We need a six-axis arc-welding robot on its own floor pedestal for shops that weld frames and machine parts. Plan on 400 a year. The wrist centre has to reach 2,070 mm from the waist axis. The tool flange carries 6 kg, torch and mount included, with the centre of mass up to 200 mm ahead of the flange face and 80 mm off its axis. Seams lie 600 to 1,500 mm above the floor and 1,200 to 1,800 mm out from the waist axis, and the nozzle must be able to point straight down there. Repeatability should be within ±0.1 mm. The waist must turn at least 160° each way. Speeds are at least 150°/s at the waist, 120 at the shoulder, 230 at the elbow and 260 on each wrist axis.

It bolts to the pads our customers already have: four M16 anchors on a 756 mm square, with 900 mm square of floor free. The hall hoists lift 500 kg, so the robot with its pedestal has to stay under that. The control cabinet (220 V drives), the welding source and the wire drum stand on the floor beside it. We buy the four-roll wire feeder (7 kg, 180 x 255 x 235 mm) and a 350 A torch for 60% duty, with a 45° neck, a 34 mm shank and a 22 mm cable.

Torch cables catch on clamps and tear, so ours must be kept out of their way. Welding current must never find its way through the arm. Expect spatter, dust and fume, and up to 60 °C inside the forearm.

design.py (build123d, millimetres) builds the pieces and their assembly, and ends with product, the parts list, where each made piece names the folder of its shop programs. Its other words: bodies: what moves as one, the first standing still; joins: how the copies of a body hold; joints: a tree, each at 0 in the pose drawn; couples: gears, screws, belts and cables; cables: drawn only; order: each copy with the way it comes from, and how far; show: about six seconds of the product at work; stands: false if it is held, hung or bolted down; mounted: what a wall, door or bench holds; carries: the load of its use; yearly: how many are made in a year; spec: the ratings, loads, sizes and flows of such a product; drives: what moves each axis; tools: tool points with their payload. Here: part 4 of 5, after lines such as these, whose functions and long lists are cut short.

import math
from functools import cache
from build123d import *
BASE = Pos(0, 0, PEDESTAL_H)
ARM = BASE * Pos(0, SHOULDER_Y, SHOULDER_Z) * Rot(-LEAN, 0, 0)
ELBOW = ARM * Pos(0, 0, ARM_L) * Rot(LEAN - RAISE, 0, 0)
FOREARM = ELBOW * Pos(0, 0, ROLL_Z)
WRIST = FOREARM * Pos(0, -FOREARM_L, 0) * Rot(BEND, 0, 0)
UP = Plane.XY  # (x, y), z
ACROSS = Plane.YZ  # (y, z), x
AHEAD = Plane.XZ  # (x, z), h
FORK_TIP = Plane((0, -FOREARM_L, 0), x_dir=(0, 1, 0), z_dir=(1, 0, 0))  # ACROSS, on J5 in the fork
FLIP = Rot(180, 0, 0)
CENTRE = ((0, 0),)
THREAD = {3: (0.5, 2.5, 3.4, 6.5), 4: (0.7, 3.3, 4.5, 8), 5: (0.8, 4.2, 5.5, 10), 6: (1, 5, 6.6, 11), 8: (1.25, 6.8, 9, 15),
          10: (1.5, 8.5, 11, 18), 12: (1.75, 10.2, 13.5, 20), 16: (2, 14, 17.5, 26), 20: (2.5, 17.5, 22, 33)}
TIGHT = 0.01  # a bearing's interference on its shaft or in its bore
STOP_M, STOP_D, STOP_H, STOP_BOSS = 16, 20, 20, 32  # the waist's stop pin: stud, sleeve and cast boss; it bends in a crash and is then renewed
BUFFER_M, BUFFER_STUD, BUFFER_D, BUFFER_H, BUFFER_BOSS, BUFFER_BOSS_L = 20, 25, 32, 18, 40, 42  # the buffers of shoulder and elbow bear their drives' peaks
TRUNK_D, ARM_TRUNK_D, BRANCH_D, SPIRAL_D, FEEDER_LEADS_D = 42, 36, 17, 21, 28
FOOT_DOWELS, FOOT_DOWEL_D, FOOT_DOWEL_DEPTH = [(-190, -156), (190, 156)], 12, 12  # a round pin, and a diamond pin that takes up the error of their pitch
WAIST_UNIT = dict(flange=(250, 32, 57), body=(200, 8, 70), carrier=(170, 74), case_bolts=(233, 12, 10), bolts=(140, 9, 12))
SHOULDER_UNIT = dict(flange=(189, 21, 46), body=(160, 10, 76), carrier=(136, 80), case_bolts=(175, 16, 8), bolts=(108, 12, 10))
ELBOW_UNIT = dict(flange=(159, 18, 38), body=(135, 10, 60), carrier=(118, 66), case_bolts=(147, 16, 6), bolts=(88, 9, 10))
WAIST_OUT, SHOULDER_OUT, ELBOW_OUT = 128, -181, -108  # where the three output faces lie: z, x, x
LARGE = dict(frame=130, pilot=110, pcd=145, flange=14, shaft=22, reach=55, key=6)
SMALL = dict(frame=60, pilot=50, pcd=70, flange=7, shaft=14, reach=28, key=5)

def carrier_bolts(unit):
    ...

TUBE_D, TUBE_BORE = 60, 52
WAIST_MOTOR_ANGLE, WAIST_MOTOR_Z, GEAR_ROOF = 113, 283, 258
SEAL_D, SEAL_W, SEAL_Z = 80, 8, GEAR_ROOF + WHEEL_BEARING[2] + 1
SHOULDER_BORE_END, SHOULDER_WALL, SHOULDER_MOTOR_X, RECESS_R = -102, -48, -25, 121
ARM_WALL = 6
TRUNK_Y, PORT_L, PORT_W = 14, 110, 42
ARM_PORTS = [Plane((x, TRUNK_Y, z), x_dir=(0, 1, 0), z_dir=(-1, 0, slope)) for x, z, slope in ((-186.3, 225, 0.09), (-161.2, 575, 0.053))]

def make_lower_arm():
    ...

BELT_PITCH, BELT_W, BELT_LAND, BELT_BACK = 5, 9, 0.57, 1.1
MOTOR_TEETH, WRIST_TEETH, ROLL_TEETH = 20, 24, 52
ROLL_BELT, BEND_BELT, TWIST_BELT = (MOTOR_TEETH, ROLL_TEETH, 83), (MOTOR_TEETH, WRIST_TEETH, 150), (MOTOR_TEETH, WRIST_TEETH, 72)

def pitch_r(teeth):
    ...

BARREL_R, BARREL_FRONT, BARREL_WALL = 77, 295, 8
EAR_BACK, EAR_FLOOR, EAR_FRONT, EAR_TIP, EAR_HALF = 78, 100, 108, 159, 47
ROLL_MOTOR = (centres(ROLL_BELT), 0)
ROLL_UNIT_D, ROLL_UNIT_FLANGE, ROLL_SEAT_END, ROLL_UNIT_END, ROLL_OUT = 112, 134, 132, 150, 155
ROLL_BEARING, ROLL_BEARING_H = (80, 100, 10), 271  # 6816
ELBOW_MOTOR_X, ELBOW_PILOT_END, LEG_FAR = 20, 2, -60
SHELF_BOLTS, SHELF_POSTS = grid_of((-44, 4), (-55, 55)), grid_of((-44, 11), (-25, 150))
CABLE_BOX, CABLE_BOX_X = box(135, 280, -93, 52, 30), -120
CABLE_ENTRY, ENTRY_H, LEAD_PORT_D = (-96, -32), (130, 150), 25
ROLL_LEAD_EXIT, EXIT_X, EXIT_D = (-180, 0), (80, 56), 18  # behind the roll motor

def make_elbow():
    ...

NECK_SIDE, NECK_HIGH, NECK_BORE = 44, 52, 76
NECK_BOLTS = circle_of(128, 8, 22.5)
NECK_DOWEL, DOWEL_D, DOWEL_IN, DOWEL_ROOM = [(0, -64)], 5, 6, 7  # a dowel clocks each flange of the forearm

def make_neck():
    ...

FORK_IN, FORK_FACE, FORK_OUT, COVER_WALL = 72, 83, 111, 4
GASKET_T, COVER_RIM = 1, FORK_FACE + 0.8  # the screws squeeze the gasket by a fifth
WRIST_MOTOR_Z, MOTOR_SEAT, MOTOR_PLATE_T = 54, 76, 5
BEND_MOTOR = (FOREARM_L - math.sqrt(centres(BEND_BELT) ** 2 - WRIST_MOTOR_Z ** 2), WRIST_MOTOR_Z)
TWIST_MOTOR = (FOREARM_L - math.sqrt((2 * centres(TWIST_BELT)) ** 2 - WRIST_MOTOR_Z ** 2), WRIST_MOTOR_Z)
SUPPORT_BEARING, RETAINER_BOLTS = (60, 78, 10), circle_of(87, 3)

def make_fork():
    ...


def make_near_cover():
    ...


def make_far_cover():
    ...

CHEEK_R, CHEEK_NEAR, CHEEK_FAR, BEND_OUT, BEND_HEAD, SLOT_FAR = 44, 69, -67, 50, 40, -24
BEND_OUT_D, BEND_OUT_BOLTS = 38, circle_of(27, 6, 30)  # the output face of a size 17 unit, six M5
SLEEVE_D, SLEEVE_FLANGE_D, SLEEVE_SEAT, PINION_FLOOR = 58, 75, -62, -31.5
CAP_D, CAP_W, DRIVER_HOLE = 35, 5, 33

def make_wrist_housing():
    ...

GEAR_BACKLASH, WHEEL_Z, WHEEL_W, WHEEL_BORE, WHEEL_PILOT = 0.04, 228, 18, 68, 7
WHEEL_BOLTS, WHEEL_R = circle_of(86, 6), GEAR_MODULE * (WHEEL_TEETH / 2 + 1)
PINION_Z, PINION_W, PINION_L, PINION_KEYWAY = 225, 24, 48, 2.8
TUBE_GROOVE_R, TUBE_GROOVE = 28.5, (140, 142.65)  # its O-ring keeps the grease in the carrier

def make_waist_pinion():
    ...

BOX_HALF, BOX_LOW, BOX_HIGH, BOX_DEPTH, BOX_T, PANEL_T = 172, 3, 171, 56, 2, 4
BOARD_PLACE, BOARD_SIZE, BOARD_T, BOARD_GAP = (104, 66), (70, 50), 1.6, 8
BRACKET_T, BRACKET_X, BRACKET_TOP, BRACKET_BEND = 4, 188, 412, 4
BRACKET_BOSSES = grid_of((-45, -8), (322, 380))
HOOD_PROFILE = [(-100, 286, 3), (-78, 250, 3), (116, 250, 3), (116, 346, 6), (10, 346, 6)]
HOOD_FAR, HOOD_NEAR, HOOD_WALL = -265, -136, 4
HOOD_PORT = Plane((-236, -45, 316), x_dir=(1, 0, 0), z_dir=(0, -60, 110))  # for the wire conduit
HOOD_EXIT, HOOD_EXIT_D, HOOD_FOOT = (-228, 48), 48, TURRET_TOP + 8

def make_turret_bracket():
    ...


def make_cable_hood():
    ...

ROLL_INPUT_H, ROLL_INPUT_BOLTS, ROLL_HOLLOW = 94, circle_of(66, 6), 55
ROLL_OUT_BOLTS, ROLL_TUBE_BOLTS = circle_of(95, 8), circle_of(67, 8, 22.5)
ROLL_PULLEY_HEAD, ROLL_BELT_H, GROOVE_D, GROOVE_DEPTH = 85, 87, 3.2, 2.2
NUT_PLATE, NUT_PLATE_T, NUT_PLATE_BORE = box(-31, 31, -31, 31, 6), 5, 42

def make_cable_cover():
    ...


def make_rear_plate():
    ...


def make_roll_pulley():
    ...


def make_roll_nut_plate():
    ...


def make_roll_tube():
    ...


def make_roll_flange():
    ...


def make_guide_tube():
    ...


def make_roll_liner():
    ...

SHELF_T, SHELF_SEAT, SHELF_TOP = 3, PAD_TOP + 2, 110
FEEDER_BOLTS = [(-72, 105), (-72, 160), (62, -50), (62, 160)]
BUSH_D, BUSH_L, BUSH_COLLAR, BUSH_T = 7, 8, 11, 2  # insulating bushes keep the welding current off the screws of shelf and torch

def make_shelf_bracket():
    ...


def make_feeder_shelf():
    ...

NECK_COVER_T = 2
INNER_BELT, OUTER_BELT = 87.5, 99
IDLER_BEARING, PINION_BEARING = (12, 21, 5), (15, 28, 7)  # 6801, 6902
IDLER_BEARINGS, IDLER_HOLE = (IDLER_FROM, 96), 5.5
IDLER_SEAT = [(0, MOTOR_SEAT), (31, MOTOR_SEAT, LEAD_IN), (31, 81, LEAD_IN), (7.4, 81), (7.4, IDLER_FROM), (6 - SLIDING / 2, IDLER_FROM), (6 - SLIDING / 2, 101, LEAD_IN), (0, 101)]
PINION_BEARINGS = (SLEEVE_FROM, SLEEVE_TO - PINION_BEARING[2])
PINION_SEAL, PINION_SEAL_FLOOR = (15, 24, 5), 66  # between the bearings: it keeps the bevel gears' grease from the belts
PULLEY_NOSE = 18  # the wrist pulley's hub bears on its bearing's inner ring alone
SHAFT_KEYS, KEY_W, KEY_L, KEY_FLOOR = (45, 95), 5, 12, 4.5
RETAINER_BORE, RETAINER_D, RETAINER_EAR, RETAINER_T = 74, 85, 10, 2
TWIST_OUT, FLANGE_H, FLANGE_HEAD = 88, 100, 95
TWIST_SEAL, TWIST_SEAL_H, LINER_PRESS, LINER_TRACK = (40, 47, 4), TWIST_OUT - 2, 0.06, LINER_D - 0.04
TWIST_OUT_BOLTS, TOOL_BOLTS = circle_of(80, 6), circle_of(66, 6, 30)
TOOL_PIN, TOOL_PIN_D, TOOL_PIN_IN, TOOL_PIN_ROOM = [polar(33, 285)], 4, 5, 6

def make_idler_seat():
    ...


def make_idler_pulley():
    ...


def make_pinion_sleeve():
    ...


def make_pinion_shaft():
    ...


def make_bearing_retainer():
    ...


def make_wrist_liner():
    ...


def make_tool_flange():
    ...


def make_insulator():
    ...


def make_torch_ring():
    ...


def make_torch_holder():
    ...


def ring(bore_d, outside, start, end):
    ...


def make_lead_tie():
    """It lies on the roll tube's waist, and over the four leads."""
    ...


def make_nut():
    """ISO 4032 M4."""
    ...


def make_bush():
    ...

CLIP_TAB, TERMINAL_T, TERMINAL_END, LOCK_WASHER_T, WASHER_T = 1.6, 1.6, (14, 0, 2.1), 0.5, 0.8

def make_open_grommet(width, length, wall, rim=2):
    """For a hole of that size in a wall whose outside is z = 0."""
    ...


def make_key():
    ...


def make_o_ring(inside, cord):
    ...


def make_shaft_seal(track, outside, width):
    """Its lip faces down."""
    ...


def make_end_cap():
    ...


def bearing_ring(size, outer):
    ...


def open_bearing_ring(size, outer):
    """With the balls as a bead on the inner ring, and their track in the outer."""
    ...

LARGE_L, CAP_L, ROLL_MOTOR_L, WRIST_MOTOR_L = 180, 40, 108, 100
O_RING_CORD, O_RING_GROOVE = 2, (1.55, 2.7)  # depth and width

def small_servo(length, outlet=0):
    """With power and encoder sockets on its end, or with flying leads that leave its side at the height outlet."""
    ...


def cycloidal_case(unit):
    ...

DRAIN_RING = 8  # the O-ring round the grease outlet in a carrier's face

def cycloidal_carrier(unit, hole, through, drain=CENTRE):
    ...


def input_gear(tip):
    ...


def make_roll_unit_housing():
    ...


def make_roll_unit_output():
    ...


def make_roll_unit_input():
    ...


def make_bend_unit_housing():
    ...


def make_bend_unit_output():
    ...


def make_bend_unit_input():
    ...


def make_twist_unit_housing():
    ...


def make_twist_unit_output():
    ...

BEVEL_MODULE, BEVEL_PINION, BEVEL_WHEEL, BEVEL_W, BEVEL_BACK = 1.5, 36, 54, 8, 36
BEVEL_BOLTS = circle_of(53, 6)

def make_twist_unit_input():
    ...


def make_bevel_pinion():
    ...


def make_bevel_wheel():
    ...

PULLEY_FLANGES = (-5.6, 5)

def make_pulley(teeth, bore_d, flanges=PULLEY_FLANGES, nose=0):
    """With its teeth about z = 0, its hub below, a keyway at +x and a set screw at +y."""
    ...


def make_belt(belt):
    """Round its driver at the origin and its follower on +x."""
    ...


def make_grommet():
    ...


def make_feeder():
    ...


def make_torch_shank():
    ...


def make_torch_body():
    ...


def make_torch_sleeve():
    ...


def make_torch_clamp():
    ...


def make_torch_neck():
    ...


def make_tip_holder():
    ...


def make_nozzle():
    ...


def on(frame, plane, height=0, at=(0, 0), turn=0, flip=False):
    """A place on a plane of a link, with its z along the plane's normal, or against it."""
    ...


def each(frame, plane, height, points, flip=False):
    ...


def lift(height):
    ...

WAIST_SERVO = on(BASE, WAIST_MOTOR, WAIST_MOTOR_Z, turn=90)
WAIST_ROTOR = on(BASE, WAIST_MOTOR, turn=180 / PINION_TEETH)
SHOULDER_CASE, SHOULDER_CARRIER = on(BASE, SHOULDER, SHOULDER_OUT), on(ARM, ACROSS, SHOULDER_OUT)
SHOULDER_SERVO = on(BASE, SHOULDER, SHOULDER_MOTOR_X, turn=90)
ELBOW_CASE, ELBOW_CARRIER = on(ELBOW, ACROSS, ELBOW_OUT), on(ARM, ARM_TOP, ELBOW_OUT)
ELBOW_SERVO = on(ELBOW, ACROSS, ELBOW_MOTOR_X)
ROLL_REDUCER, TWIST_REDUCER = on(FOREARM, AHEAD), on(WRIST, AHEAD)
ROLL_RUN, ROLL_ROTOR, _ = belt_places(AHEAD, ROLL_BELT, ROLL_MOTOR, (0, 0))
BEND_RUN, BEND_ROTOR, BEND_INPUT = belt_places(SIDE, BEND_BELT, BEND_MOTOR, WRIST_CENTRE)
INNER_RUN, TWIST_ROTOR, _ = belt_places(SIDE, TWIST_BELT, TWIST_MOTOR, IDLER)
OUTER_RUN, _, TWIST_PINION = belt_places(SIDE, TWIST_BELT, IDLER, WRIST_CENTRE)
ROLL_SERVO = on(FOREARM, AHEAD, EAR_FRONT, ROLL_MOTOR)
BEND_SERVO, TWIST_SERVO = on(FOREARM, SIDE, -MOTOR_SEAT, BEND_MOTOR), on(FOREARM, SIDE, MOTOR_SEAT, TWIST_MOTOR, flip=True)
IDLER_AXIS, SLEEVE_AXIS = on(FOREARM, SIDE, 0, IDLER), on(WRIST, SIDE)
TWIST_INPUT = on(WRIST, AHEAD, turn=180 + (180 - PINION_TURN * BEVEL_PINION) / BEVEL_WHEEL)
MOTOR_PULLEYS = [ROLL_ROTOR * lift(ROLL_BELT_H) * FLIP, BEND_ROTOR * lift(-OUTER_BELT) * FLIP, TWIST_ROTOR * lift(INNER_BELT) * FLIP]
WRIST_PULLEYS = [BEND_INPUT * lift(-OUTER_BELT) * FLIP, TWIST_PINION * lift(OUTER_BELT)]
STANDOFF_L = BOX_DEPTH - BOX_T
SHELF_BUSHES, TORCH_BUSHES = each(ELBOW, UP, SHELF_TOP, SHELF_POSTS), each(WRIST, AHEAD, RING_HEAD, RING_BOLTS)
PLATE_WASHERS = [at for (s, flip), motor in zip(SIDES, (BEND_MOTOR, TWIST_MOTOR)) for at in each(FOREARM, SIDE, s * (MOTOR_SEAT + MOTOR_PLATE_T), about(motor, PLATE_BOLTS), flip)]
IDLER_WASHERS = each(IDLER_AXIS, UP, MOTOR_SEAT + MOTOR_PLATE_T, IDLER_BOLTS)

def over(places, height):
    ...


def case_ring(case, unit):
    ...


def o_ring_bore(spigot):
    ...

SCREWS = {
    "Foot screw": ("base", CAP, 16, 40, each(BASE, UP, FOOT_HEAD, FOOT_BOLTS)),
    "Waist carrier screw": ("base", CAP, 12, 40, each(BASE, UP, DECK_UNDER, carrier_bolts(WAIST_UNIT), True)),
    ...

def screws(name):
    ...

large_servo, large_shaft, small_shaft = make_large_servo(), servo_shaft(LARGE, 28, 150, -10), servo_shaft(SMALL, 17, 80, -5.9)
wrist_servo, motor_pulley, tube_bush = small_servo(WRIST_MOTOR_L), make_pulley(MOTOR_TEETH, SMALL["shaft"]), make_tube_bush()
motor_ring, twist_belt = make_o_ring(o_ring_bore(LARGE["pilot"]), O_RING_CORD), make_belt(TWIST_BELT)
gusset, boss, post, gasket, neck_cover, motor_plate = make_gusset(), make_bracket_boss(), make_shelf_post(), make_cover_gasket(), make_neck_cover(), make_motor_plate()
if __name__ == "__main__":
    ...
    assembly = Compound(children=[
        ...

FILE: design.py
        *[at * large_servo for at in (WAIST_SERVO, SHOULDER_SERVO, ELBOW_SERVO)],  # Large motor
        *[at * large_shaft for at in (WAIST_ROTOR * lift(WAIST_MOTOR_Z), SHOULDER_SERVO, ELBOW_SERVO)],  # Large motor shaft
        *[at * lift(-1.5 - O_RING_GROOVE[1] / 2) * motor_ring for at in (WAIST_SERVO, SHOULDER_SERVO, ELBOW_SERVO)],  # Motor O-ring
        WAIST_ROTOR * lift(PINION_Z) * make_waist_pinion(),  # Waist pinion-1
        WAIST_ROTOR * lift(PINION_Z - 3) * ring(6.6, 28, 0, 3),  # End washer-1
        BASE * make_turret_bracket(),  # Turret bracket-1
        *[at * boss for at in each(BASE, ACROSS, BRACKET_X + BRACKET_T / 2, BRACKET_BOSSES)],  # Bracket boss
        BASE * make_cable_hood(),  # Cable hood-1
        on(BASE, HOOD_PORT) * make_grommet(),  # Blind grommet-1
        on(BASE, UP, HOOD_PROFILE[-1][1], HOOD_EXIT) * make_open_grommet(HOOD_EXIT_D, HOOD_EXIT_D, HOOD_WALL),  # Hood grommet-1
        SHOULDER_CASE * cycloidal_case(SHOULDER_UNIT),  # Shoulder reducer case-1
        SHOULDER_CARRIER * cycloidal_carrier(SHOULDER_UNIT, 18.2, 0),  # Shoulder reducer carrier-1
        SHOULDER_SERVO * input_gear(SHOULDER_OUT + 32 - SHOULDER_MOTOR_X),  # Shoulder reducer input-1
        case_ring(SHOULDER_CASE, SHOULDER_UNIT) * make_o_ring(o_ring_bore(SHOULDER_UNIT["body"][0]), O_RING_CORD),  # Shoulder O-ring-1
        ARM * make_lower_arm(),  # Lower arm-1
        *[on(ARM, port) * make_open_grommet(PORT_W, PORT_L, ARM_WALL) for port in ARM_PORTS],  # Arm grommet
        ELBOW_CASE * cycloidal_case(ELBOW_UNIT),  # Elbow reducer case-1
        ELBOW_CARRIER * cycloidal_carrier(ELBOW_UNIT, 18.2, 0),  # Elbow reducer carrier-1
        ELBOW_SERVO * input_gear(ELBOW_OUT + 32 - ELBOW_MOTOR_X),  # Elbow reducer input-1
        case_ring(ELBOW_CASE, ELBOW_UNIT) * make_o_ring(o_ring_bore(ELBOW_UNIT["body"][0]), O_RING_CORD),  # Elbow O-ring-1
        FOREARM * make_elbow(),  # Elbow-1
        on(FOREARM, AHEAD, CABLE_BOX[0][0], CABLE_ENTRY, flip=True) * make_open_grommet(LEAD_PORT_D, LEAD_PORT_D, BARREL_WALL),  # Entry grommet-1
        on(FOREARM, ACROSS, BARREL_R - 0.5, ROLL_LEAD_EXIT) * make_open_grommet(EXIT_D, EXIT_D, BARREL_WALL),  # Exit grommet-1
        FOREARM * make_cable_cover(),  # Cable cover-1
        FOREARM * make_rear_plate(),  # Rear plate-1
        FOREARM * make_roll_liner(),  # Roll liner-1
        ELBOW * make_shelf_bracket(),  # Shelf bracket-1
        *[at * post for at in each(ELBOW, UP, SHELF_SEAT + SHELF_T, SHELF_POSTS)],  # Shelf post
        ELBOW * make_feeder_shelf(),  # Feeder shelf-1
        *[at * make_bush() for at in SHELF_BUSHES + TORCH_BUSHES],  # Insulating bush
        *[at * ring(4.3, 9, 0, WASHER_T) for at in over(SHELF_BUSHES + TORCH_BUSHES, BUSH_T)],  # Bush washer
        *[at * make_nut() for at in each(ELBOW, UP, SHELF_SEAT, SHELF_POSTS[1::2], True)],  # Shelf nut
        ELBOW * make_feeder(),  # Wire feeder-1
        ROLL_SERVO * small_servo(ROLL_MOTOR_L, -ROLL_LEAD_EXIT[0] - EAR_FRONT),  # Roll motor-1
        ROLL_ROTOR * lift(EAR_FRONT) * small_shaft,  # Roll motor shaft-1
        on(FOREARM, AHEAD, EAR_FLOOR - NUT_PLATE_T, ROLL_MOTOR) * make_roll_nut_plate(),  # Roll nut plate-1
        *[at * motor_pulley for at in MOTOR_PULLEYS],  # Motor pulley
        ROLL_RUN * lift(ROLL_BELT_H) * make_belt(ROLL_BELT),  # Roll belt-1
        FOREARM * make_roll_pulley(),  # Roll pulley-1
        ROLL_REDUCER * make_roll_unit_housing(),  # Roll reducer housing-1
        ROLL_REDUCER * make_roll_unit_input(),  # Roll reducer input-1
        ROLL_REDUCER * make_roll_unit_output(),  # Roll reducer output-1
        FOREARM * make_roll_tube(),  # Roll tube-1
        FOREARM * make_lead_tie(),  # Lead tie-1
        ROLL_REDUCER * lift(ROLL_BEARING_H) * bearing_ring(ROLL_BEARING, False),  # Roll bearing inner-1
        ROLL_REDUCER * lift(ROLL_BEARING_H) * bearing_ring(ROLL_BEARING, True),  # Roll bearing outer-1
        FOREARM * make_roll_flange(),  # Roll flange-1
        FOREARM * make_neck(),  # Neck-1
        FOREARM * make_guide_tube(),  # Guide tube-1
        *[FOREARM * Pos(side * (NECK_SIDE + NECK_COVER_T / 2), 0, 0) * neck_cover for side in (1, -1)],  # Neck cover
        FOREARM * make_fork(),  # Fork-1
        *[FOREARM * Pos(side * (FORK_FACE + COVER_RIM) / 2, 0, 0) * gasket for side in (1, -1)],  # Cover gasket
        FOREARM * make_near_cover(),  # Near cover-1
        FOREARM * make_far_cover(),  # Far cover-1
        *[FOREARM * Pos(side * (MOTOR_SEAT + MOTOR_PLATE_T / 2), -h, z) * motor_plate for side, (h, z) in ((1, BEND_MOTOR), (-1, TWIST_MOTOR))],  # Motor plate
        *[at * wrist_servo for at in (BEND_SERVO, TWIST_SERVO)],  # Wrist motor
        *[at * small_shaft for at in (BEND_ROTOR * lift(-MOTOR_SEAT), TWIST_ROTOR * lift(MOTOR_SEAT) * FLIP)],  # Wrist motor shaft
        WRIST_PULLEYS[0] * make_pulley(WRIST_TEETH, PINION_BEARING[0], PULLEY_FLANGES[:1]),  # Bend pulley-1
        WRIST_PULLEYS[1] * make_pulley(WRIST_TEETH, PINION_BEARING[0], nose=PULLEY_NOSE),  # Wrist pulley-1
        BEND_RUN * lift(-OUTER_BELT) * make_belt(BEND_BELT),  # Bend belt-1
        *[at * twist_belt for at in (INNER_RUN * lift(INNER_BELT), OUTER_RUN * lift(OUTER_BELT))],  # Twist belt
        *[at * ring(4.3, 9, 0, WASHER_T) for at in PLATE_WASHERS + IDLER_WASHERS],  # Slot washer
        IDLER_AXIS * make_idler_seat(),  # Idler seat-1
        OUTER_RUN * make_idler_pulley(),  # Idler pulley-1
        *[IDLER_AXIS * lift(z) * open_bearing_ring(IDLER_BEARING, False) for z in IDLER_BEARINGS],  # Idler bearing inner
        *[IDLER_AXIS * lift(z) * open_bearing_ring(IDLER_BEARING, True) for z in IDLER_BEARINGS],  # Idler bearing outer
        IDLER_AXIS * lift(IDLER_SEAT[-1][1]) * ring(5.3, 15, 0, 1),  # Idler washer-1
        on(FOREARM, FORK_TIP) * make_bend_unit_housing(),  # Bend reducer housing-1
        BEND_INPUT * FLIP * make_bend_unit_input(),  # Bend reducer input-1
        on(WRIST, ACROSS) * make_bend_unit_output(),  # Bend reducer output-1
        SLEEVE_AXIS * lift(FORK_FACE - SUPPORT_BEARING[2]) * bearing_ring(SUPPORT_BEARING, False),  # Support bearing inner-1
        SLEEVE_AXIS * lift(FORK_FACE - SUPPORT_BEARING[2]) * bearing_ring(SUPPORT_BEARING, True),  # Support bearing outer-1
        on(FOREARM, FORK_TIP, -FORK_FACE - RETAINER_T) * make_bearing_retainer(),  # Bearing retainer-1
        WRIST * make_wrist_housing(),  # Wrist housing-1
        WRIST * make_wrist_liner(),  # Wrist liner-1
        SLEEVE_AXIS * lift(-PINION_FLOOR - CAP_W) * make_end_cap(),  # End cap-1
        SLEEVE_AXIS * make_pinion_sleeve(),  # Pinion sleeve-1
        SLEEVE_AXIS * lift(PINION_SEAL_FLOOR - PINION_SEAL[2]) * make_shaft_seal(PINION_SEAL[0] + TIGHT, *PINION_SEAL[1:]),  # Pinion seal-1
        *[SLEEVE_AXIS * lift(z) * open_bearing_ring(PINION_BEARING, False) for z in PINION_BEARINGS],  # Pinion bearing inner
        *[SLEEVE_AXIS * lift(z) * open_bearing_ring(PINION_BEARING, True) for z in PINION_BEARINGS],  # Pinion bearing outer
        TWIST_PINION * make_pinion_shaft(),  # Pinion shaft-1
        *[TWIST_PINION * lift(z) * make_key() for z in SHAFT_KEYS],  # Key
        TWIST_PINION * make_bevel_pinion(),  # Bevel pinion-1
        TWIST_INPUT * make_bevel_wheel(),  # Bevel wheel-1
        TWIST_INPUT * make_twist_unit_input(),  # Twist reducer input-1
        TWIST_REDUCER * make_twist_unit_housing(),  # Twist reducer housing-1
        TWIST_REDUCER * make_twist_unit_output(),  # Twist reducer output-1
        WRIST * make_tool_flange(),  # Tool flange-1
        TWIST_REDUCER * lift(TWIST_SEAL_H) * make_shaft_seal(LINER_TRACK, *TWIST_SEAL[1:]),  # Twist seal-1
        WRIST * make_insulator(),  # Insulator-1
        WRIST * make_torch_ring(),  # Torch ring-1
        WRIST * make_torch_holder(),  # Torch holder-1
        WRIST * make_torch_shank(),  # Torch shank-1
        WRIST * make_torch_body(),  # Torch body-1
        WRIST * make_torch_sleeve(),  # Torch sleeve-1
        WRIST * make_torch_clamp(),  # Torch clamp-1
        WRIST * make_torch_neck(),  # Torch neck-1
        WRIST * make_tip_holder(),  # Tip holder-1
        WRIST * make_nozzle(),  # Nozzle-1
        *[at * screw for at, screw in screws("Foot screw")],  # Foot screw
        *[at * screw for at, screw in screws("Waist carrier screw")],  # Waist carrier screw
        *[at * screw for at, screw in screws("Panel screw")],  # Panel screw
        *[at * screw for at, screw in screws("Socket screw")],  # Socket screw
        *[at * screw for at, screw in screws("Earth screw")],  # Earth screw
        *[at * screw for at, screw in screws("Arm earth screw")],  # Arm earth screw
        *[at * screw for at, screw in screws("Drain plug")],  # Drain plug
        *[at * screw for at, screw in screws("Arm grease plug")],  # Arm grease plug
        *[at * screw for at, screw in screws("Wrist grease plug")],  # Wrist grease plug
        *[at * screw for at, screw in screws("Base clip screw")],  # Base clip screw
        *[at * screw for at, screw in screws("Turret clip screw")],  # Turret clip screw
        *[at * screw for at, screw in screws("Arm clip screw")],  # Arm clip screw
        *[at * screw for at, screw in screws("Elbow clip screw")],  # Elbow clip screw
        *[at * screw for at, screw in screws("Battery screw")],  # Battery screw

        *[at * screw for at, screw in screws("Board screw")],  # Board screw
        *[at * screw for at, screw in screws("Waist case screw")],  # Waist case screw
        *[at * screw for at, screw in screws("Waist motor screw")],  # Waist motor screw
        *[at * screw for at, screw in screws("Waist grease plug")],  # Waist grease plug
        *[at * screw for at, screw in screws("Bracket screw")],  # Bracket screw
        *[at * screw for at, screw in screws("Hood screw")],  # Hood screw
        *[at * screw for at, screw in screws("Shoulder case screw")],  # Shoulder case screw
        *[at * screw for at, screw in screws("Shoulder motor screw")],  # Shoulder motor screw
        *[at * screw for at, screw in screws("Shoulder grease plug")],  # Shoulder grease plug
        *[at * screw for at, screw in screws("Wheel screw")],  # Wheel screw
        *[at * screw for at, screw in screws("Waist end screw")],  # Waist end screw
        *[at * screw for at, screw in screws("Shoulder end screw")],  # Shoulder end screw
        *[at * screw for at, screw in screws("Shoulder carrier screw")],  # Shoulder carrier screw
        *[at * screw for at, screw in screws("Elbow carrier screw")],  # Elbow carrier screw
        *[at * screw for at, screw in screws("Elbow end screw")],  # Elbow end screw
        *[at * screw for at, screw in screws("Elbow case screw")],  # Elbow case screw
        *[at * screw for at, screw in screws("Elbow motor screw")],  # Elbow motor screw
        *[at * screw for at, screw in screws("Elbow grease plug")],  # Elbow grease plug
        *[at * screw for at, screw in screws("Roll reducer screw")],  # Roll reducer screw
        *[at * screw for at, screw in screws("Roll motor screw")],  # Roll motor screw
        *[at * screw for at, screw in screws("Rear plate screw")],  # Rear plate screw
        *[at * screw for at, screw in screws("Cable cover screw")],  # Cable cover screw
        *[at * screw for at, screw in screws("Shelf bracket screw")],  # Shelf bracket screw
        *[at * screw for at, screw in screws("Shelf screw")],  # Shelf screw
        *[at * screw for at, screw in screws("Feeder screw")],  # Feeder screw
        *[at * screw for at, screw in screws("Roll rotor set screw")],  # Roll rotor set screw
        *[at * screw for at, screw in screws("Roll pulley screw")],  # Roll pulley screw
        *[at * screw for at, screw in screws("Roll tube screw")],  # Roll tube screw
        *[at * screw for at, screw in screws("Roll flange screw")],  # Roll flange screw
        *[at * screw for at, screw in screws("Roll stop screw")],  # Roll stop screw
        *[at * screw for at, screw in screws("Neck rear screw")],  # Neck rear screw
        *[at * screw for at, screw in screws("Neck front screw")],  # Neck front screw
        *[at * screw for at, screw in screws("Neck cover screw")],  # Neck cover screw
        *[at * screw for at, screw in screws("Bend motor screw")],  # Bend motor screw
        *[at * screw for at, screw in screws("Twist motor screw")],  # Twist motor screw
        *[at * screw for at, screw in screws("Motor plate screw")],  # Motor plate screw
        *[at * screw for at, screw in screws("Idler seat screw")],  # Idler seat screw
        *[at * screw for at, screw in screws("Idler end screw")],  # Idler end screw
        *[at * screw for at, screw in screws("Bend reducer screw")],  # Bend reducer screw
        *[at * screw for at, screw in screws("Retainer screw")],  # Retainer screw
        *[at * screw for at, screw in screws("Side cover screw")],  # Side cover screw
        *[at * screw for at, screw in screws("Bend rotor set screw")],  # Bend rotor set screw
        *[at * screw for at, screw in screws("Bend input set screw")],  # Bend input set screw
        *[at * screw for at, screw in screws("Twist rotor set screw")],  # Twist rotor set screw
        *[at * screw for at, screw in screws("Pinion set screw")],  # Pinion set screw
        *[at * screw for at, screw in screws("Bend output screw")],  # Bend output screw
        *[at * screw for at, screw in screws("Sleeve screw")],  # Sleeve screw
        *[at * screw for at, screw in screws("Twist reducer screw")],  # Twist reducer screw
        *[at * screw for at, screw in screws("Bevel wheel screw")],  # Bevel wheel screw
        *[at * screw for at, screw in screws("Tool flange screw")],  # Tool flange screw
        *[at * screw for at, screw in screws("Torch ring screw")],  # Torch ring screw
        *[at * screw for at, screw in screws("Holder screw")],  # Holder screw
        *[at * screw for at, screw in screws("Clamp screw")],  # Clamp screw
    ])


# ================================================================ the product
COUNT = {"Gusset": 4, "Tube bush": 2, "Drain fitting": 2, "Box standoff": 4, "Board standoff": 4, "Bracket boss": 4, "Shelf post": 4, "Neck cover": 2,
         "Cover gasket": 2, "Motor plate": 2, "Wrist motor": 2, "Twist belt": 2, "Key": 2, "Idler bearing inner": 2, "Idler bearing outer": 2, "Pinion bearing inner": 2,
         "Pinion bearing outer": 2, "Arm grommet": 2, "Arm clip": 2, "Shelf nut": 2, **{name: len(row[4]) for name, row in SCREWS.items()}}


def copies(*names):
    """Each name with its number, or all its copies."""
    return [copy for name in names for copy in ([name] if name[-1].isdigit() or name[0] == "@" else [f"{name}-{k + 1}" for k in range(COUNT.get(name, 1))])]


def numbered(name, first, last):
    return [f"{name}-{k}" for k in range(first, last + 1)]


def point(frame, x=0, y=0, z=0):
    return [round(v, 3) for v in (frame * Pos(x, y, z)).position]


def way(frame, x, y, z):
    return [round(v, 6) for v in (frame * Pos(x, y, z)).position - frame.position]


def made(folder, material, finish):
    return {"folder": folder, "material": material, "finish": finish}


def bought(name, grams, finish="steel", material="steel", threads=()):
    return {"bought": name, "grams": grams, "finish": finish, "material": material, **({"threads": list(threads)} if threads else {})}


def thread(m, start, end, at=CENTRE, male=False):
    return [{"male": male, "d": m, "pitch": THREAD[m][0], "from": [u, v, start], "to": [u, v, end]} for u, v in at]


def carrier_threads(unit):
    return thread(unit["bolts"][2], 0, 2 * unit["bolts"][2], carrier_bolts(unit))


def o_ring(spigot):
    return {"bought": f"ORING {o_ring_bore(spigot)}x{O_RING_CORD}"}


def standoff(m, length, stud, grams):
    return bought(f"male-female hexagon standoff M{m} x {length} + {stud}", grams, "zinc steel", threads=thread(m, 0, -stud, male=True) + thread(m, length, length - min(length - 1.5, 2.4 * m)))


def rubber(name, grams):
    return bought(name, grams, "black rubber", "rubber EPDM")


def belt(teeth, grams):
    return bought(f"timing belt HTD {teeth[2] * BELT_PITCH}-5M-{BELT_W}", grams, "black rubber", "rubber")


def pulley(teeth, bore_d, grams, flanges="two flanges"):
    hole = {"male": False, "d": 4, "pitch": 0.7, "from": [0, bore_d / 2, 0], "to": [0, pitch_r(teeth) - 1, 0]}
    return bought(f"timing pulley HTD 5M, {teeth} teeth, {flanges}, bore {bore_d} with keyway", grams, "aluminium", "aluminium", [hole])


ORANGE, BLACK, GREY = "#f5480f paint", "#1c1c1c paint", "#3a3a3c paint"
ACETAL, LAMINATE = "acetal (POM)", "phenolic laminate"
IRON, ALLOY, STEEL, SHEET, BAR = "ductile iron", "aluminium A356", "mild steel S235", "aluminium 5052-H32", "aluminium 6061-T6"
LARGE_SERVO = "AC servo motor 130 frame, 220 V 2.5 kW, 8 N m, 4000 rpm, with 24 V brake of 12 N m, oil seal and absolute encoder"
ROLL_SERVO_NAME = "AC servo motor 60 frame, 220 V 400 W, 1.27 N m, 5000 rpm, with 24 V brake and absolute encoder"
WRIST_SERVO = "AC servo motor 60 frame, 220 V 200 W, 0.64 N m, 5000 rpm, with 24 V brake and absolute encoder"
RATIO = {"waist": 36, "shoulder": 161, "elbow": 81, "roll": 30, "bend": 80, "twist": 30}
WAIST_GEAR = f"hollow cycloidal reducer, 980 N m, {RATIO['waist']} to 1, with main bearings for a tilt of 2450 N m, 4900 at a peak"
SHOULDER_GEAR = f"cycloidal reducer, 1000 N m, {RATIO['shoulder']} to 1, with main bearings and input gear"
ELBOW_GEAR = f"cycloidal reducer, 412 N m, {RATIO['elbow']} to 1, with main bearings and input gear"
ROLL_GEAR = f"large-bore strain wave reducer, {RATIO['roll']} to 1, with crossed-roller bearing"
BEND_GEAR = f"strain wave reducer size 17, {RATIO['bend']} to 1, with input shaft and crossed-roller bearing"
TWIST_GEAR = f"hollow strain wave reducer, {RATIO['twist']} to 1, with crossed-roller bearing"
TORCH = "robot welding torch 350 A at 60 % duty, 45 degree neck, with collision switch and locating lug"
TORCH_PARTS = ("Torch shank", "Torch body", "Torch sleeve", "Torch clamp", "Torch neck", "Tip holder", "Nozzle")

# On castings too large to tumble, edges where a milled face runs out into the cast skin are deburred by hand before painting; no step lists it
PIECES = {
    "Floor plate": made("floor_plate", STEEL, BLACK),
    "Column front": made("column_front", STEEL, BLACK),
    "Column back": made("column_back", STEEL, BLACK),
    "Gusset": made("gusset", STEEL, BLACK),
    "Top plate": made("top_plate", STEEL, BLACK),
    "Base": made("base", IRON, ORANGE),
    "Waist tube": made("waist_tube", "steel C45", "steel"),
    "Tube bush": made("tube_bush", ACETAL, "black plastic"),
    "Connector box": made("connector_box", "steel DC01", ORANGE),
    "Connector panel": made("connector_panel", "steel DC01", ORANGE),
    "Battery board": made("battery_board", "FR4", "green plastic"),
    "Waist wheel": made("waist_wheel", "case-hardening steel 16MnCr5", "steel"),
    "Waist pinion": made("waist_pinion", "case-hardening steel 16MnCr5", "steel"),
    "Turret": made("turret", IRON, ORANGE),
    "Turret bracket": made("turret_bracket", STEEL, ORANGE),
    "Bracket boss": made("bracket_boss", STEEL, ORANGE),
    "Cable hood": made("cable_hood", ALLOY, ORANGE),
    "Lower arm": made("lower_arm", IRON, ORANGE),
    "Elbow": made("elbow", ALLOY, ORANGE),
    "Cable cover": made("cable_cover", ALLOY, ORANGE),
    "Rear plate": made("rear_plate", SHEET, ORANGE),
    "Roll liner": made("roll_liner", ACETAL, "black plastic"),
    "Guide tube": made("guide_tube", ACETAL, "black plastic"),
    "Roll pulley": made("roll_pulley", BAR, "aluminium"),
    "Roll tube": made("roll_tube", BAR, "aluminium"),
    "Roll nut plate": made("roll_nut_plate", STEEL, "zinc steel"),
    "Roll flange": made("roll_flange", BAR, "aluminium"),
    "Shelf bracket": made("shelf_bracket", "steel DC01", GREY),
    "Feeder shelf": made("feeder_shelf", "steel DC01", GREY),
    "Shelf post": made("shelf_post", LAMINATE, "black plastic"),
    "Neck": made("neck", ALLOY, ORANGE),
    "Neck cover": made("neck_cover", SHEET, ORANGE),
    "Fork": made("fork", ALLOY, ORANGE),
    "Near cover": made("near_cover", ALLOY, ORANGE),
    "Far cover": made("far_cover", ALLOY, ORANGE),
    "Cover gasket": made("cover_gasket", "rubber NBR", "black rubber"),
    "Motor plate": made("motor_plate", STEEL, "zinc steel"),
    "Idler seat": made("idler_seat", "steel C45", "steel"),
    "Idler pulley": made("idler_pulley", BAR, "aluminium"),
    "Bearing retainer": made("bearing_retainer", STEEL, "zinc steel"),
    "Wrist housing": made("wrist_housing", ALLOY, ORANGE),
    "Wrist liner": made("wrist_liner", "steel C45", "blackened steel"),
    "Pinion sleeve": made("pinion_sleeve", "steel C45", "steel"),
    "Pinion shaft": made("pinion_shaft", "steel C45", "steel"),
    "Tool flange": made("tool_flange", "steel C45", "blackened steel"),
    "Insulator": made("insulator", LAMINATE, "#c8c8cc plastic"),
    "Torch ring": made("torch_ring", BAR, "aluminium"),
    "Torch holder": made("torch_holder", BAR, "aluminium"),
    "Large motor": bought(LARGE_SERVO, 10600, BLACK),
    "Large motor shaft": bought(LARGE_SERVO, 900, threads=thread(6, -LARGE["reach"], 20 - LARGE["reach"])),
    "Roll motor": bought(ROLL_SERVO_NAME, 1520, BLACK),
    "Roll motor shaft": bought(ROLL_SERVO_NAME, 180),
    "Wrist motor": bought(WRIST_SERVO, 1120, BLACK),
    "Wrist motor shaft": bought(WRIST_SERVO, 180),
    "Waist reducer case": bought(WAIST_GEAR, 8000),
    "Waist reducer carrier": bought(WAIST_GEAR, 9500, threads=carrier_threads(WAIST_UNIT)),
    "Waist reducer input": bought(WAIST_GEAR, 2000, threads=thread(6, WHEEL_Z - WAIST_OUT, WHEEL_Z - WAIST_OUT - 15, WHEEL_BOLTS)),
    "Shoulder reducer case": bought(SHOULDER_GEAR, 5000),
    "Shoulder reducer carrier": bought(SHOULDER_GEAR, 8500, threads=carrier_threads(SHOULDER_UNIT)),
    "Shoulder reducer input": bought(SHOULDER_GEAR, 400),
    "Elbow reducer case": bought(ELBOW_GEAR, 2200),
    "Elbow reducer carrier": bought(ELBOW_GEAR, 4100, threads=carrier_threads(ELBOW_UNIT)),
    "Elbow reducer input": bought(ELBOW_GEAR, 300),
    "Roll reducer housing": bought(ROLL_GEAR, 1700),
    "Roll reducer input": bought(ROLL_GEAR, 300, threads=thread(3, ROLL_INPUT_H, ROLL_INPUT_H + 3.9, ROLL_INPUT_BOLTS)),
    "Roll reducer output": bought(ROLL_GEAR, 600, threads=thread(4, ROLL_OUT, ROLL_OUT - 10, ROLL_OUT_BOLTS)),
    "Bend reducer housing": bought(BEND_GEAR, 450),
    "Bend reducer input": bought(BEND_GEAR, 60),
    "Bend reducer output": bought(BEND_GEAR, 190, threads=thread(5, BEND_OUT, BEND_OUT + 11, BEND_OUT_BOLTS)),
    "Twist reducer housing": bought(TWIST_GEAR, 1200, BLACK),
    "Twist reducer input": bought(TWIST_GEAR, 200, threads=thread(3, BEVEL_BACK, BEVEL_BACK + 8, BEVEL_BOLTS)),
    "Twist reducer output": bought(TWIST_GEAR, 500, threads=thread(4, TWIST_OUT, TWIST_OUT - 10, TWIST_OUT_BOLTS)),
    "Bevel pinion": bought(f"hardened bevel gear, module {BEVEL_MODULE}, {BEVEL_PINION} teeth", 110),
    "Bevel wheel": bought(f"hardened bevel gear, module {BEVEL_MODULE}, {BEVEL_WHEEL} teeth", 210),
    "Motor pulley": pulley(MOTOR_TEETH, SMALL["shaft"], 22),
    "Wrist pulley": pulley(WRIST_TEETH, PINION_BEARING[0], 32, f"two flanges, hub stepped to {PULLEY_NOSE} x 1"),
    "Bend pulley": pulley(WRIST_TEETH, PINION_BEARING[0], 31, "one flange on the hub's side"),
    "Roll belt": belt(ROLL_BELT, 15),
    "Bend belt": belt(BEND_BELT, 27),
    "Twist belt": belt(TWIST_BELT, 13),
    "Wheel bearing inner": bought("thin section bearing 6814, 70 x 90 x 10", 55),
    "Wheel bearing outer": bought("thin section bearing 6814, 70 x 90 x 10", 80),
    "Roll bearing inner": bought("thin section bearing 6816-2RS, 80 x 100 x 10", 60),
    "Roll bearing outer": bought("thin section bearing 6816-2RS, 80 x 100 x 10", 90),
    "Support bearing inner": bought("thin section bearing 6812-2RS, 60 x 78 x 10", 40),
    "Support bearing outer": bought("thin section bearing 6812-2RS, 60 x 78 x 10", 65),
    "Idler bearing inner": bought("thin section bearing 6801-2RS, 12 x 21 x 5", 2),
    "Idler bearing outer": bought("thin section bearing 6801-2RS, 12 x 21 x 5", 4),
    "Pinion bearing inner": bought("thin section bearing 6902-2RS, 15 x 28 x 7", 6),
    "Pinion bearing outer": bought("thin section bearing 6902-2RS, 15 x 28 x 7", 11),
    "Waist O-ring": o_ring(WAIST_UNIT["body"][0]),
    "Shoulder O-ring": o_ring(SHOULDER_UNIT["body"][0]),
    "Elbow O-ring": o_ring(ELBOW_UNIT["body"][0]),
    "Motor O-ring": o_ring(LARGE["pilot"]),
    "Tube O-ring": {"bought": f"ORING {2 * TUBE_GROOVE_R:g}x{O_RING_CORD}"},
    "Drain O-ring": {"bought": f"ORING {DRAIN_RING}x{O_RING_CORD}"},
    "Drain fitting": bought("straight push-in fitting M8, for a 6 mm hose", 9, "brass", "brass", thread(8, 0, -8, male=True)),
    "Twist seal": bought("radial shaft seal {} x {} x {}, NBR".format(*TWIST_SEAL), 4, "black rubber", "rubber NBR"),
    "Pinion seal": bought("radial shaft seal {} x {} x {}, NBR".format(*PINION_SEAL), 2, "black rubber", "rubber NBR"),
    "Waist seal": bought(f"radial shaft seal {TUBE_D} x {SEAL_D} x {SEAL_W}, NBR", 25, "black rubber", "rubber NBR"),
    "End cap": bought(f"end cap seal {CAP_D} x {CAP_W}, NBR", 5, "black rubber", "rubber NBR"),
    "Blind grommet": rubber("blind grommet 34", 5),
    "Hood grommet": rubber(f"edge grommet strip for a {HOOD_WALL} mm wall, cut to a {HOOD_EXIT_D} mm hole", 6),
    "Arm grommet": rubber(f"edge grommet strip for a {ARM_WALL} mm wall, cut to a {PORT_W} x {PORT_L} mm hole", 12),
    "Entry grommet": rubber(f"long grommet for a {LEAD_PORT_D} mm hole in an {BARREL_WALL} mm wall", 3),
    "Exit grommet": rubber(f"long grommet for an {EXIT_D} mm hole in an {BARREL_WALL} mm wall", 2),
    "Harness clip": bought(f"rubber-lined P-clip DIN 3016, {TRUNK_D} x 15, for M6", 25, "zinc steel"),
    "Arm clip": bought(f"rubber-lined P-clip DIN 3016, {ARM_TRUNK_D} x 15, for M6", 21, "zinc steel"),
    "Lead clip": bought(f"rubber-lined P-clip DIN 3016, {BRANCH_D} x 15, for M6", 13, "zinc steel"),
    "Spiral clip": bought(f"rubber-lined P-clip DIN 3016, {SPIRAL_D} x 15, for M6", 15, "zinc steel"),
    "Feeder clip": bought(f"rubber-lined P-clip DIN 3016, {FEEDER_LEADS_D} x 15, for M6", 18, "zinc steel"),
    "Lead tie": bought("cable tie 8 x 250, PA66", 3, "black plastic", "PA66"),
    "Earth terminal": bought("bare ring terminal 2.5 mm2, M4", 1.2, "tin", "copper, tinned"),
    "Lock washer": bought("serrated lock washer DIN 6798 A M4", 0.2, "zinc steel"),
    "Slot washer": {"bought": "ISO7089 M4"},
    "Bush washer": {"bought": "ISO7089 M4"},
    "Shelf nut": {"bought": "ISO4032 M4"},
    "Insulating bush": bought(f"insulating bush M4, {BUSH_D} x {BUSH_L} with a collar of {BUSH_COLLAR}, epoxy glass laminate G10", 0.7, "black plastic", "epoxy glass laminate"),
    "Stop buffer": bought(f"stop buffer {BUFFER_D} x {BUFFER_H}, polyurethane sleeve on a stud M{BUFFER_M} of class 12.9", 110, "#f5480f plastic", threads=thread(BUFFER_M, 0, -BUFFER_STUD, male=True)),
    "Waist stop pin": bought(f"stop pin {STOP_D} x {STOP_H}, polyurethane sleeve on a stud M{STOP_M} of class 12.9", 60, "#f5480f plastic", threads=thread(STOP_M, 0, -STOP_H, male=True)),
    "Foot dowel": {"bought": f"ISO2338 {FOOT_DOWEL_D}x{2 * FOOT_DOWEL_DEPTH}"},
    "Diamond pin": bought(f"diamond locating pin DIN 6321 C, {FOOT_DOWEL_D} x {2 * FOOT_DOWEL_DEPTH}, hardened and ground", 17),
    "Dowel": {"bought": f"ISO2338 {DOWEL_D}x{2 * DOWEL_IN}"},
    "Tool dowel": {"bought": f"ISO2338 {TOOL_PIN_D}x{2 * TOOL_PIN_IN}"},
    "Key": bought(f"parallel key DIN 6885 A {KEY_W} x {KEY_W} x {KEY_L}", 2),
    "End washer": bought("shaft end washer 28 x 6.6 x 3", 14),
    "Idler washer": bought("large washer ISO7093 M5, 15 x 1", 1.2, "zinc steel"),
    "Box standoff": standoff(5, STANDOFF_L, 10, 23),
    "Board standoff": standoff(3, BOARD_GAP, PANEL_T, 2),
    "Power socket": bought("heavy-duty modular bulkhead connector 24 B, 9 poles of 690 V 40 A, 24 poles of 400 V 16 A and earth, keyed", 380, "grey paint", "aluminium"),
    "Harness socket": bought("heavy-duty bulkhead connector 24 B, 46 poles and earth, 500 V 16 A, keyed", 320, "grey paint", "aluminium"),
    "Current socket": bought("welding panel socket 70-95, 500 A", 190, "black plastic", "brass"),
    "Gas socket": bought("bulkhead quick coupling for shielding gas, 6 mm hose", 70, "brass", "brass"),
    "Control socket": bought("circular panel connector, 12 poles, 5 A, keyed", 50, "chrome", "zinc"),
    "Battery holder": bought("holder for one AA cell, with screw ears, lead and plug", 9, "black plastic", "ABS"),
    "Battery": bought("lithium primary cell ER14505, 3.6 V 2.4 Ah", 19, "#5a3a8c plastic"),
    "Wire feeder": bought("four-roll wire feeder 24 V 80 W with gas valve", 7000, GREY, threads=thread(6, SHELF_TOP, SHELF_TOP + 12, FEEDER_BOLTS)),
    "Torch shank": bought(TORCH, 480, "brass", "brass"),
    "Torch body": bought(TORCH, 350, "chrome"),
    "Torch sleeve": bought(TORCH, 90, "#c8c8cc plastic", "PA6"),
    "Torch clamp": bought(TORCH, 190, "brass", "brass"),
    "Torch neck": bought(TORCH, 160, "#77797c paint"),
    "Tip holder": bought(TORCH, 70, "copper", "copper"),
    "Nozzle": bought(TORCH, 80, "#77797c paint", "copper"),
    **{name: {"bought": f"{standard} M{m}x{length}"} for name, (_, standard, m, length, _) in SCREWS.items()},
}
for name in ("Foot screw", "Neck rear screw", "Neck front screw", "Neck cover screw", "Side cover screw"):  # painted over
    PIECES[name]["finish"] = ORANGE

BODIES = {
    "base": ["Floor plate"],
    "turret": ["Turret", "Waist reducer case", "Waist O-ring", "Waist seal", "Large motor-1", "Large motor-2", "Motor O-ring-1", "Motor O-ring-2", "Turret bracket", "Bracket boss",
               "Cable hood", "Blind grommet", "Hood grommet", "Harness clip-2", "Shoulder reducer case", "Shoulder O-ring", "Stop buffer-1", "Stop buffer-2", "Wheel bearing outer"],
    "waist wheel": ["Waist reducer input", "Waist wheel", "Wheel bearing inner"],
    "waist rotor": ["Large motor shaft-1", "Waist pinion", "End washer"],
    "shoulder rotor": ["Large motor shaft-2", "Shoulder reducer input"],
    "lower arm": ["Lower arm", "Shoulder reducer carrier", "Elbow reducer carrier", "Arm grommet", "Arm clip", "Earth terminal-3", "Lock washer-3", "Drain O-ring-2", "Drain O-ring-3"],
    "elbow": ["Elbow", "Elbow reducer case", "Elbow O-ring", "Large motor-3", "Motor O-ring-3", "Stop buffer-3", "Cable cover", "Rear plate", "Roll liner", "Shelf bracket", "Shelf post",
              "Feeder shelf", "Wire feeder", "Roll motor", "Roll belt", "Roll reducer housing", "Roll bearing outer", "Roll nut plate", "Entry grommet", "Exit grommet", "Lead clip", "Shelf nut",
              "Spiral clip", "Feeder clip", *numbered("Insulating bush", 1, 4), *numbered("Bush washer", 1, 4)],
    "elbow rotor": ["Large motor shaft-3", "Elbow reducer input"],
    "roll rotor": ["Roll motor shaft", "Motor pulley-1"],
    "roll input": ["Roll reducer input", "Roll pulley"],
    "forearm": ["Fork", "Neck", "Neck cover", "Roll reducer output", "Roll tube", "Roll bearing inner", "Roll flange", "Cover gasket", "Near cover", "Far cover", "Motor plate", "Wrist motor",
                "Bend belt", "Twist belt", "Idler seat", "Idler bearing inner", "Idler washer", "Bend reducer housing", "Support bearing outer", "Bearing retainer", *numbered("Slot washer", 1, 9),
                "Guide tube", "Lead tie", *numbered("Dowel", 1, 3)],
    "bend rotor": ["Wrist motor shaft-1", "Motor pulley-2"],
    "bend input": ["Bend reducer input", "Bend pulley"],
    "twist rotor": ["Wrist motor shaft-2", "Motor pulley-3"],
    "idler": ["Idler pulley", "Idler bearing outer"],
    "wrist": ["Wrist housing", "Bend reducer output", "Wrist liner", "End cap", "Pinion sleeve", "Pinion seal", "Pinion bearing outer", "Support bearing inner", "Twist reducer housing"],
    "twist pinion": ["Pinion shaft", "Key", "Bevel pinion", "Pinion bearing inner", "Wrist pulley"],
    "twist input": ["Twist reducer input", "Bevel wheel"],
    "flange": ["Tool flange", "Twist reducer output", "Insulator", "Torch ring", "Torch holder", *TORCH_PARTS, *numbered("Insulating bush", 5, 9), *numbered("Bush washer", 5, 9),
               "Twist seal", "Dowel-4", *numbered("Tool dowel", 1, 4)],
}


def hinge(name, parent, child, place, limits=None, now=0):
    """About the z of a place; limits count from the joint's own zero, from which it now stands turned."""
    joint = {"name": name, "type": "hinge", "on": parent, "moves": child, "at": point(place), "axis": way(place, 0, 0, 1)}
    return {**joint, "range": [end - now for end in limits]} if limits else joint


def reducer(joint, follower, part):
    name = joint.capitalize()
    return {"follows": follower, "drive": joint, "ratio": -RATIO[joint], "between": [f"{name} reducer input-1", f"{name} reducer {part}-1"], "unit": True}


def drive(joint, motor, number, rated, peak, speed):
    return {"joint": joint, "by": [f"{motor}-{number}", f"{motor} shaft-{number}"], "rated": rated, "peak": peak, "speed": speed, "brake": True}


def put(names, toward=None, travel=0):
    return {"put": copies(*names.split(", ")) if isinstance(names, str) else names, **({"from": toward, "travel": travel} if toward else {})}


def fasten(*names):
    """A step for the screws of each name that point the same way."""
    steps = []
    for name in names:
        ways = [way(place, 0, 0, 1) for place in SCREWS[name][4]]
        for toward in dict.fromkeys(map(tuple, ways)):
            steps.append({"put": [copy for copy, w in zip(copies(name), ways) if tuple(w) == toward], "from": list(toward), "travel": SCREWS[name][3] + 10})
    return steps


def fasten_from_aside(name, asides):
    """Screws of the elbow and the forearm that are brought in sideways before they are driven."""
    length, places = SCREWS[name][3:]
    return [{"put": [copy], "path": [way(place, 0, 0, length + 10), way(FOREARM, *aside)]} for copy, place, aside in zip(copies(name), places, asides)]


def built(name, steps, toward, travel):
    """Built aside, then put in as one."""
    return [{"group": name, "steps": steps}, put("@" + name, toward, travel)]


def laid(copy):
    # One pulley of each belt has no outer flange: the belt is slipped over that one with the motor or idler slid in, and then tensioned; it is listed as wound
    return {"put": [copy], "in_place": "wound"}


ABOVE, BELOW, NEAR, FAR, BEHIND, BEFORE = [0, 0, 1], [0, 0, -1], [1, 0, 0], [-1, 0, 0], [0, 1, 0], [0, -1, 0]
FORE, AFT, TOP = way(FOREARM, 0, -1, 0), way(FOREARM, 0, 1, 0), way(FOREARM, 0, 0, 1)
NECK_SPOKES = [(x, 0, z) for x, z in NECK_BOLTS]
OUTWARD, INWARD = way(WRIST, 0, -1, 0), way(WRIST, 0, 1, 0)


def main_drive(joint, number, toward, away):
    """The reducer of the shoulder or the elbow from the far side, and its motor from the near side."""
    name = joint.capitalize()
    return [*built(f"{joint} reducer", [put(f"{name} reducer case, {name} reducer carrier"), put(f"{name} O-ring", toward, 40), put(f"Drain O-ring-{number}", away, 10)], away, 90), *fasten(f"{name} case screw"),
            *built(f"{joint} motor", [put(f"Large motor-{number}, Large motor shaft-{number}"), put(f"Motor O-ring-{number}", away, 70), put(f"{name} reducer input", away, 60),
                                      *fasten(f"{name} end screw")], toward, 170), *fasten(f"{name} motor screw", f"{name} grease plug")]


def earth(number, toward):
    return [put([copy], toward, 15) for copy in (f"Earth terminal-{number}", f"Lock washer-{number}", copies("Earth screw", "Arm earth screw")[number - 1])]


def wrist_drive(joint, number, toward):
    name = joint.capitalize()
    return built(f"{joint} motor", [put(f"Wrist motor-{number}, Wrist motor shaft-{number}"), put(f"Motor plate-{number}", toward, 40), *fasten(f"{name} motor screw"),
                                    put(f"Motor pulley-{number + 1}", toward, 30), *fasten(f"{name} rotor set screw")], toward, 130)


PEDESTAL_STEPS = [put("Floor plate"), put("Column back", ABOVE, 30), put("Column front", ABOVE, 720), put("Gusset", ABOVE, 730), put("Top plate", ABOVE, 30), put("Foot dowel, Diamond pin", ABOVE, 30)]
WAIST_STEPS = [
    *built("base", [
        put("Base"), put("Waist tube", BELOW, 300), put("Tube O-ring", ABOVE, 160), put("Waist stop pin", ABOVE, 30), put("Harness clip-1", BELOW, 20), *fasten("Base clip screw"),
        put("Tube bush-1, Drain fitting-1", BELOW, 20), put("Drain fitting-2", NEAR, 20), *fasten("Drain plug"),
        *built("turret", [
            put("Turret"), put("Waist seal", BELOW, 90),
            *built("waist reducer", [put("Waist reducer case, Waist reducer carrier, Waist reducer input"), put("Waist O-ring", ABOVE, 50), put("Drain O-ring-1", BELOW, 10),
                                     put("Waist wheel", ABOVE, 20), *fasten("Wheel screw"), put("Wheel bearing inner, Wheel bearing outer", ABOVE, 20)], BELOW, 100),
            *fasten("Waist case screw")], ABOVE, 180),
        *fasten("Waist carrier screw")], ABOVE, 40),
    *fasten("Foot screw", "Waist grease plug"), put("Tube bush-2", ABOVE, 20),
    put("Cable hood", ABOVE, 40), *fasten("Hood screw"), put("Blind grommet", way(on(BASE, HOOD_PORT), 0, 0, 1), 15), put("Hood grommet", ABOVE, 15),
    put("Harness clip-2", BEHIND, 20), *fasten("Turret clip screw"),
    *built("waist motor", [put("Large motor-1, Large motor shaft-1"), put("Motor O-ring-1", BELOW, 70), put("Waist pinion", BELOW, 60), put("End washer", BELOW, 10), *fasten("Waist end screw")], ABOVE, 90),
    *fasten("Waist motor screw"),
    *built("bracket", [put("Turret bracket"), put("Bracket boss", NEAR, 10)], ABOVE, 30), *fasten("Bracket screw"),
    *earth(2, BEHIND), put("Connector box", BEHIND, 20), put("Box standoff", BEHIND, 70),
    *built("panel", [put("Connector panel"), put("Power socket, Harness socket, Current socket, Gas socket, Control socket", BEHIND, 30), put("Battery holder, Board standoff", BEFORE, 15), put("Battery board", BEFORE, 15),
                     *fasten("Socket screw", "Battery screw", "Board screw"), *earth(1, BEFORE), put("Battery", BEFORE, 15)], BEHIND, 40),
    *fasten("Panel screw")]
ELBOW_STEPS = [
    put("Elbow"), put("Stop buffer-3", FAR, 30), put("Entry grommet", AFT, 15), put("Exit grommet", NEAR, 15),
    put("Lead clip", FAR, 10), put("Spiral clip", FAR, 45), put("Feeder clip", TOP, 10), *fasten("Elbow clip screw"),
    *built("roll reducer", [put("Roll reducer housing, Roll reducer input, Roll reducer output"), put("Roll tube", FORE, 20), *fasten("Roll tube screw"), put("Dowel-1", FORE, 15),
                            put("Roll pulley", AFT, 20), *fasten("Roll pulley screw")], AFT, 220),
    *fasten("Roll reducer screw"), put("Roll bearing inner, Roll bearing outer", FORE, 40), *built("roll flange", [put("Roll flange"), put("Dowel-2", FORE, 15), *fasten("Roll stop screw")], FORE, 30),
    *fasten("Roll flange screw"), {"put": ["Lead tie-1"], "in_place": "tied"},
    *built("roll motor", [put("Roll motor, Roll motor shaft"), put("Motor pulley-1", AFT, 30), *fasten("Roll rotor set screw")], FORE, 40),
    put("Roll nut plate", AFT, 30), *fasten("Roll motor screw"), laid("Roll belt-1"),
    *built("rear plate", [put("Rear plate"), put("Roll liner", AFT, 90)], AFT, 90), *fasten("Rear plate screw"),
    put("Cable cover", FAR, 20), *fasten("Cable cover screw"),
    put("Shelf bracket", TOP, 20), *fasten("Shelf bracket screw"), put("Shelf post", TOP, 10), put("Feeder shelf", TOP, 20),
    put(numbered("Insulating bush", 1, 4), TOP, 15), put(numbered("Bush washer", 1, 4), TOP, 10), *fasten("Shelf screw"), put("Shelf nut", way(ELBOW, 0, 0, -1), 10),
    put("Wire feeder", TOP, 130), *fasten_from_aside("Feeder screw", [(x, 0, 0) if x < 0 else (0, 0, -40) for x, _ in FEEDER_BOLTS]), *main_drive("elbow", 3, NEAR, FAR)]
PINION_STEPS = [
    put("Pinion shaft"), put("Key-1", way(TWIST_PINION, 1, 0, 0), 10), put("Bevel pinion", FAR, 75), put("Pinion bearing inner-1, Pinion bearing outer-1", FAR, 60),
    *built("sleeve", [put("Pinion sleeve"), put("Pinion seal", NEAR, 20)], FAR, 60), put("Pinion bearing inner-2, Pinion bearing outer-2", FAR, 30),
    put("Key-2", way(TWIST_PINION, 1, 0, 0), 10), put("Wrist pulley", FAR, 25), *fasten("Pinion set screw")]
FORK_STEPS = [
    put("Fork"), put("Dowel-3", AFT, 15),
    *built("wrist", [
        put("Wrist housing"), *fasten("Wrist grease plug"),
        *built("twist reducer", [put("Twist reducer housing, Twist reducer input, Twist reducer output"), put("Bevel wheel", INWARD, 15), *fasten("Bevel wheel screw")], OUTWARD, 80),
        *fasten("Twist reducer screw")], OUTWARD, 160),
    put("Bend reducer housing, Bend reducer input, Bend reducer output", NEAR, 45), *fasten("Bend reducer screw", "Bend output screw"), put("Wrist liner", INWARD, 130),
    *built("tool flange", [put("Tool flange"), put("Twist seal", INWARD, 10), put("Tool dowel-1", OUTWARD, 10)], OUTWARD, 20), *fasten("Tool flange screw"),
    put("Bend pulley", NEAR, 25), *fasten("Bend input set screw"), put("End cap", FAR, 70),
    *built("pinion", PINION_STEPS, FAR, 60), *fasten("Sleeve screw"),
    put("Support bearing inner, Support bearing outer", FAR, 40), put("Bearing retainer", FAR, 30), *fasten("Retainer screw"),
    *wrist_drive("bend", 1, NEAR), *wrist_drive("twist", 2, FAR), put(numbered("Slot washer", 1, 3), NEAR, 10), put(numbered("Slot washer", 4, 6), FAR, 10), *fasten("Motor plate screw"),
    *built("idler", [put("Idler seat"),
                     *built("idler pulley", [put("Idler pulley"), put("Idler bearing inner-1, Idler bearing outer-1", NEAR, 10), put("Idler bearing inner-2, Idler bearing outer-2", FAR, 15)], FAR, 25),
                     put("Idler washer", FAR, 10), *fasten("Idler end screw")], FAR, 20),
    put(numbered("Slot washer", 7, 9), FAR, 10), *fasten("Idler seat screw"), laid("Bend belt-1"), laid("Twist belt-1"), laid("Twist belt-2"),
    put("Cover gasket-1", NEAR, 30), put("Cover gasket-2", FAR, 30), put("Near cover", NEAR, 30), put("Far cover", FAR, 30), *fasten("Side cover screw")]
ARM_STEPS = [
    *main_drive("shoulder", 2, NEAR, FAR), put("Stop buffer-1, Stop buffer-2", FAR, 30), put("Lower arm", FAR, 100), *fasten("Shoulder carrier screw"),
    *built("elbow", ELBOW_STEPS, NEAR, 40), *fasten("Elbow carrier screw", "Arm grease plug"), *earth(3, FAR),
    *(put(f"Arm grommet-{k + 1}", way(on(ARM, port), 0, 0, 1), 15) for k, port in enumerate(ARM_PORTS)), put("Arm clip", FAR, 10), *fasten("Arm clip screw"),
    put("Neck", FORE, 20), *fasten_from_aside("Neck rear screw", NECK_SPOKES), put("Guide tube", FORE, 480),
    *built("fork", FORK_STEPS, FORE, 35), *fasten_from_aside("Neck front screw", NECK_SPOKES),
    put("Neck cover-1", NEAR, 10), put("Neck cover-2", FAR, 10), *fasten("Neck cover screw"),
    put("Insulator", OUTWARD, 15),
    *built("torch mount", [put("Torch ring"), put("Tool dowel-2", INWARD, 10),
                           *built("torch holder", [put("Torch holder"), put("Tool dowel-3, Tool dowel-4", INWARD, 10), put("Dowel-4", OUTWARD, 15)], OUTWARD, 15), *fasten("Holder screw")], OUTWARD, 15),
    put(numbered("Insulating bush", 5, 9), OUTWARD, 20), put(numbered("Bush washer", 5, 9), OUTWARD, 10), *fasten("Torch ring screw"),
    put(", ".join(TORCH_PARTS), OUTWARD, 60), *fasten("Clamp screw")]

#   Rail          Source                    Volts   Amps          Load
#   Motors J1-J3  drives 1 to 3, socket 1   220 AC  10, peak 30   large motors, by the 40 A poles and their power leads (4 x 1.5 mm2)
#   Motors J4-J6  drives 4 to 6, socket 1   220 AC  2.8, peak 8   roll and wrist motors, by the 16 A poles and their power leads (4 x 0.5 mm2)
#   Brakes        brake outputs, socket 1   24 DC   3.3           six brakes, by the 16 A poles and a pair in each power lead
#   Encoders      drives 1 to 6, socket 2   5 DC    0.9           six encoders, by their encoder leads (3 shielded pairs)
#   Back-up       battery, battery board    3.6 DC  0.001         six encoders, by the back-up lead and a pair in each encoder lead
#   Feeder        welder, control socket    24 DC   4             feed motor, gas valve and collision switch, by the control lead
#   Welding       welder, current socket    35 DC   350, 60 %     contact tip, by the welding lead (95 mm2) and the torch cable
#   Earth         socket 1                  -       -             panel, base and lower arm, by their earth leads (2.5 mm2); each motor and its link, by its power lead
# Each lead: its diameter, and its place (u, v) across the bundle; where they all run as one trunk, its centre lies at v = TRUNK_V. No encoder lead touches the welding lead
LEADS = {"waist power": (10, -14.8, -7.6), "waist encoder": (7, -16.6, 0.8), "shoulder power": (10, 13.2, -11.1), "shoulder encoder": (7, 17, -3.4), "elbow power": (10, 3.2, -12.2),
         "elbow encoder": (7, -7, -11.1), "roll power": (6, -8.5, 0.5), "roll encoder": (5, 11, -2.8), "bend power": (5, -7.6, -5.1), "bend encoder": (5, 6.6, -5.4),
         "twist power": (5, -3.5, -2.1), "twist encoder": (5, -2.4, -7.1), "welding": (18, 1.1, 8.5), "gas": (8, -11.8, 6.7), "control": (8, 13.2, 3.4), "earth": (4, -3.2, -15.3)}
TRUNK_V = -2.9
# Their places in the smaller bundles, into the elbow and to the feeder
BRANCH_LANES = {"roll power": (-7.5, 0), "roll encoder": (7.2, 0), "twist power": (-2.6, -2.6), "twist encoder": (2.6, -2.6), "bend power": (-2.6, 2.6), "bend encoder": (2.6, 2.6),
                "welding": (0, 4.5), "gas": (-8.2, -5.6), "control": (8.2, -5.6)}
WRIST_LEADS = ("twist power", "twist encoder", "bend power", "bend encoder")  # in the order of their holes in the roll tube
TORCH_CABLE_D = 22
# The torch cable's slack lies in a wave (h, z and slope) under the fork and between its arms, which J5 draws out
TORCH_WAVE = [(740, 0, 0), (818, -24, -28), (878, -40, 0), (972, -3, 43), (1065, 32, 0), (1126, 15, -29)]
FRAMES = {"base": BASE, "turret": BASE, "lower arm": ARM, "elbow": FOREARM, "forearm": FOREARM, "wrist": WRIST, "flange": WRIST}


def in_lane(stops, u, v):
    """Each stop of a bundle: body, point, heading and the direction of v. Gives those of one of its leads."""
    lane = []
    for body, at, heading, across in stops:
        heading = Vector(heading).normalized()
        side = (Vector(across) - heading * heading.dot(Vector(across))).normalized()
        lane.append((body, Vector(at) + side.cross(heading) * u + side * v, heading))
    return lane


def cable(d, stops):
    return {"d": d, "finish": "black rubber", "through": [[body, point(FRAMES[body], *at), way(FRAMES[body], *Vector(heading).normalized())] for body, at, heading in stops]}


def into(body, place, at, heading):
    """A stop that is given on a motor, clip or terminal."""
    place = FRAMES[body].inverse() * place
    return body, point(place, *at), way(place, *heading)
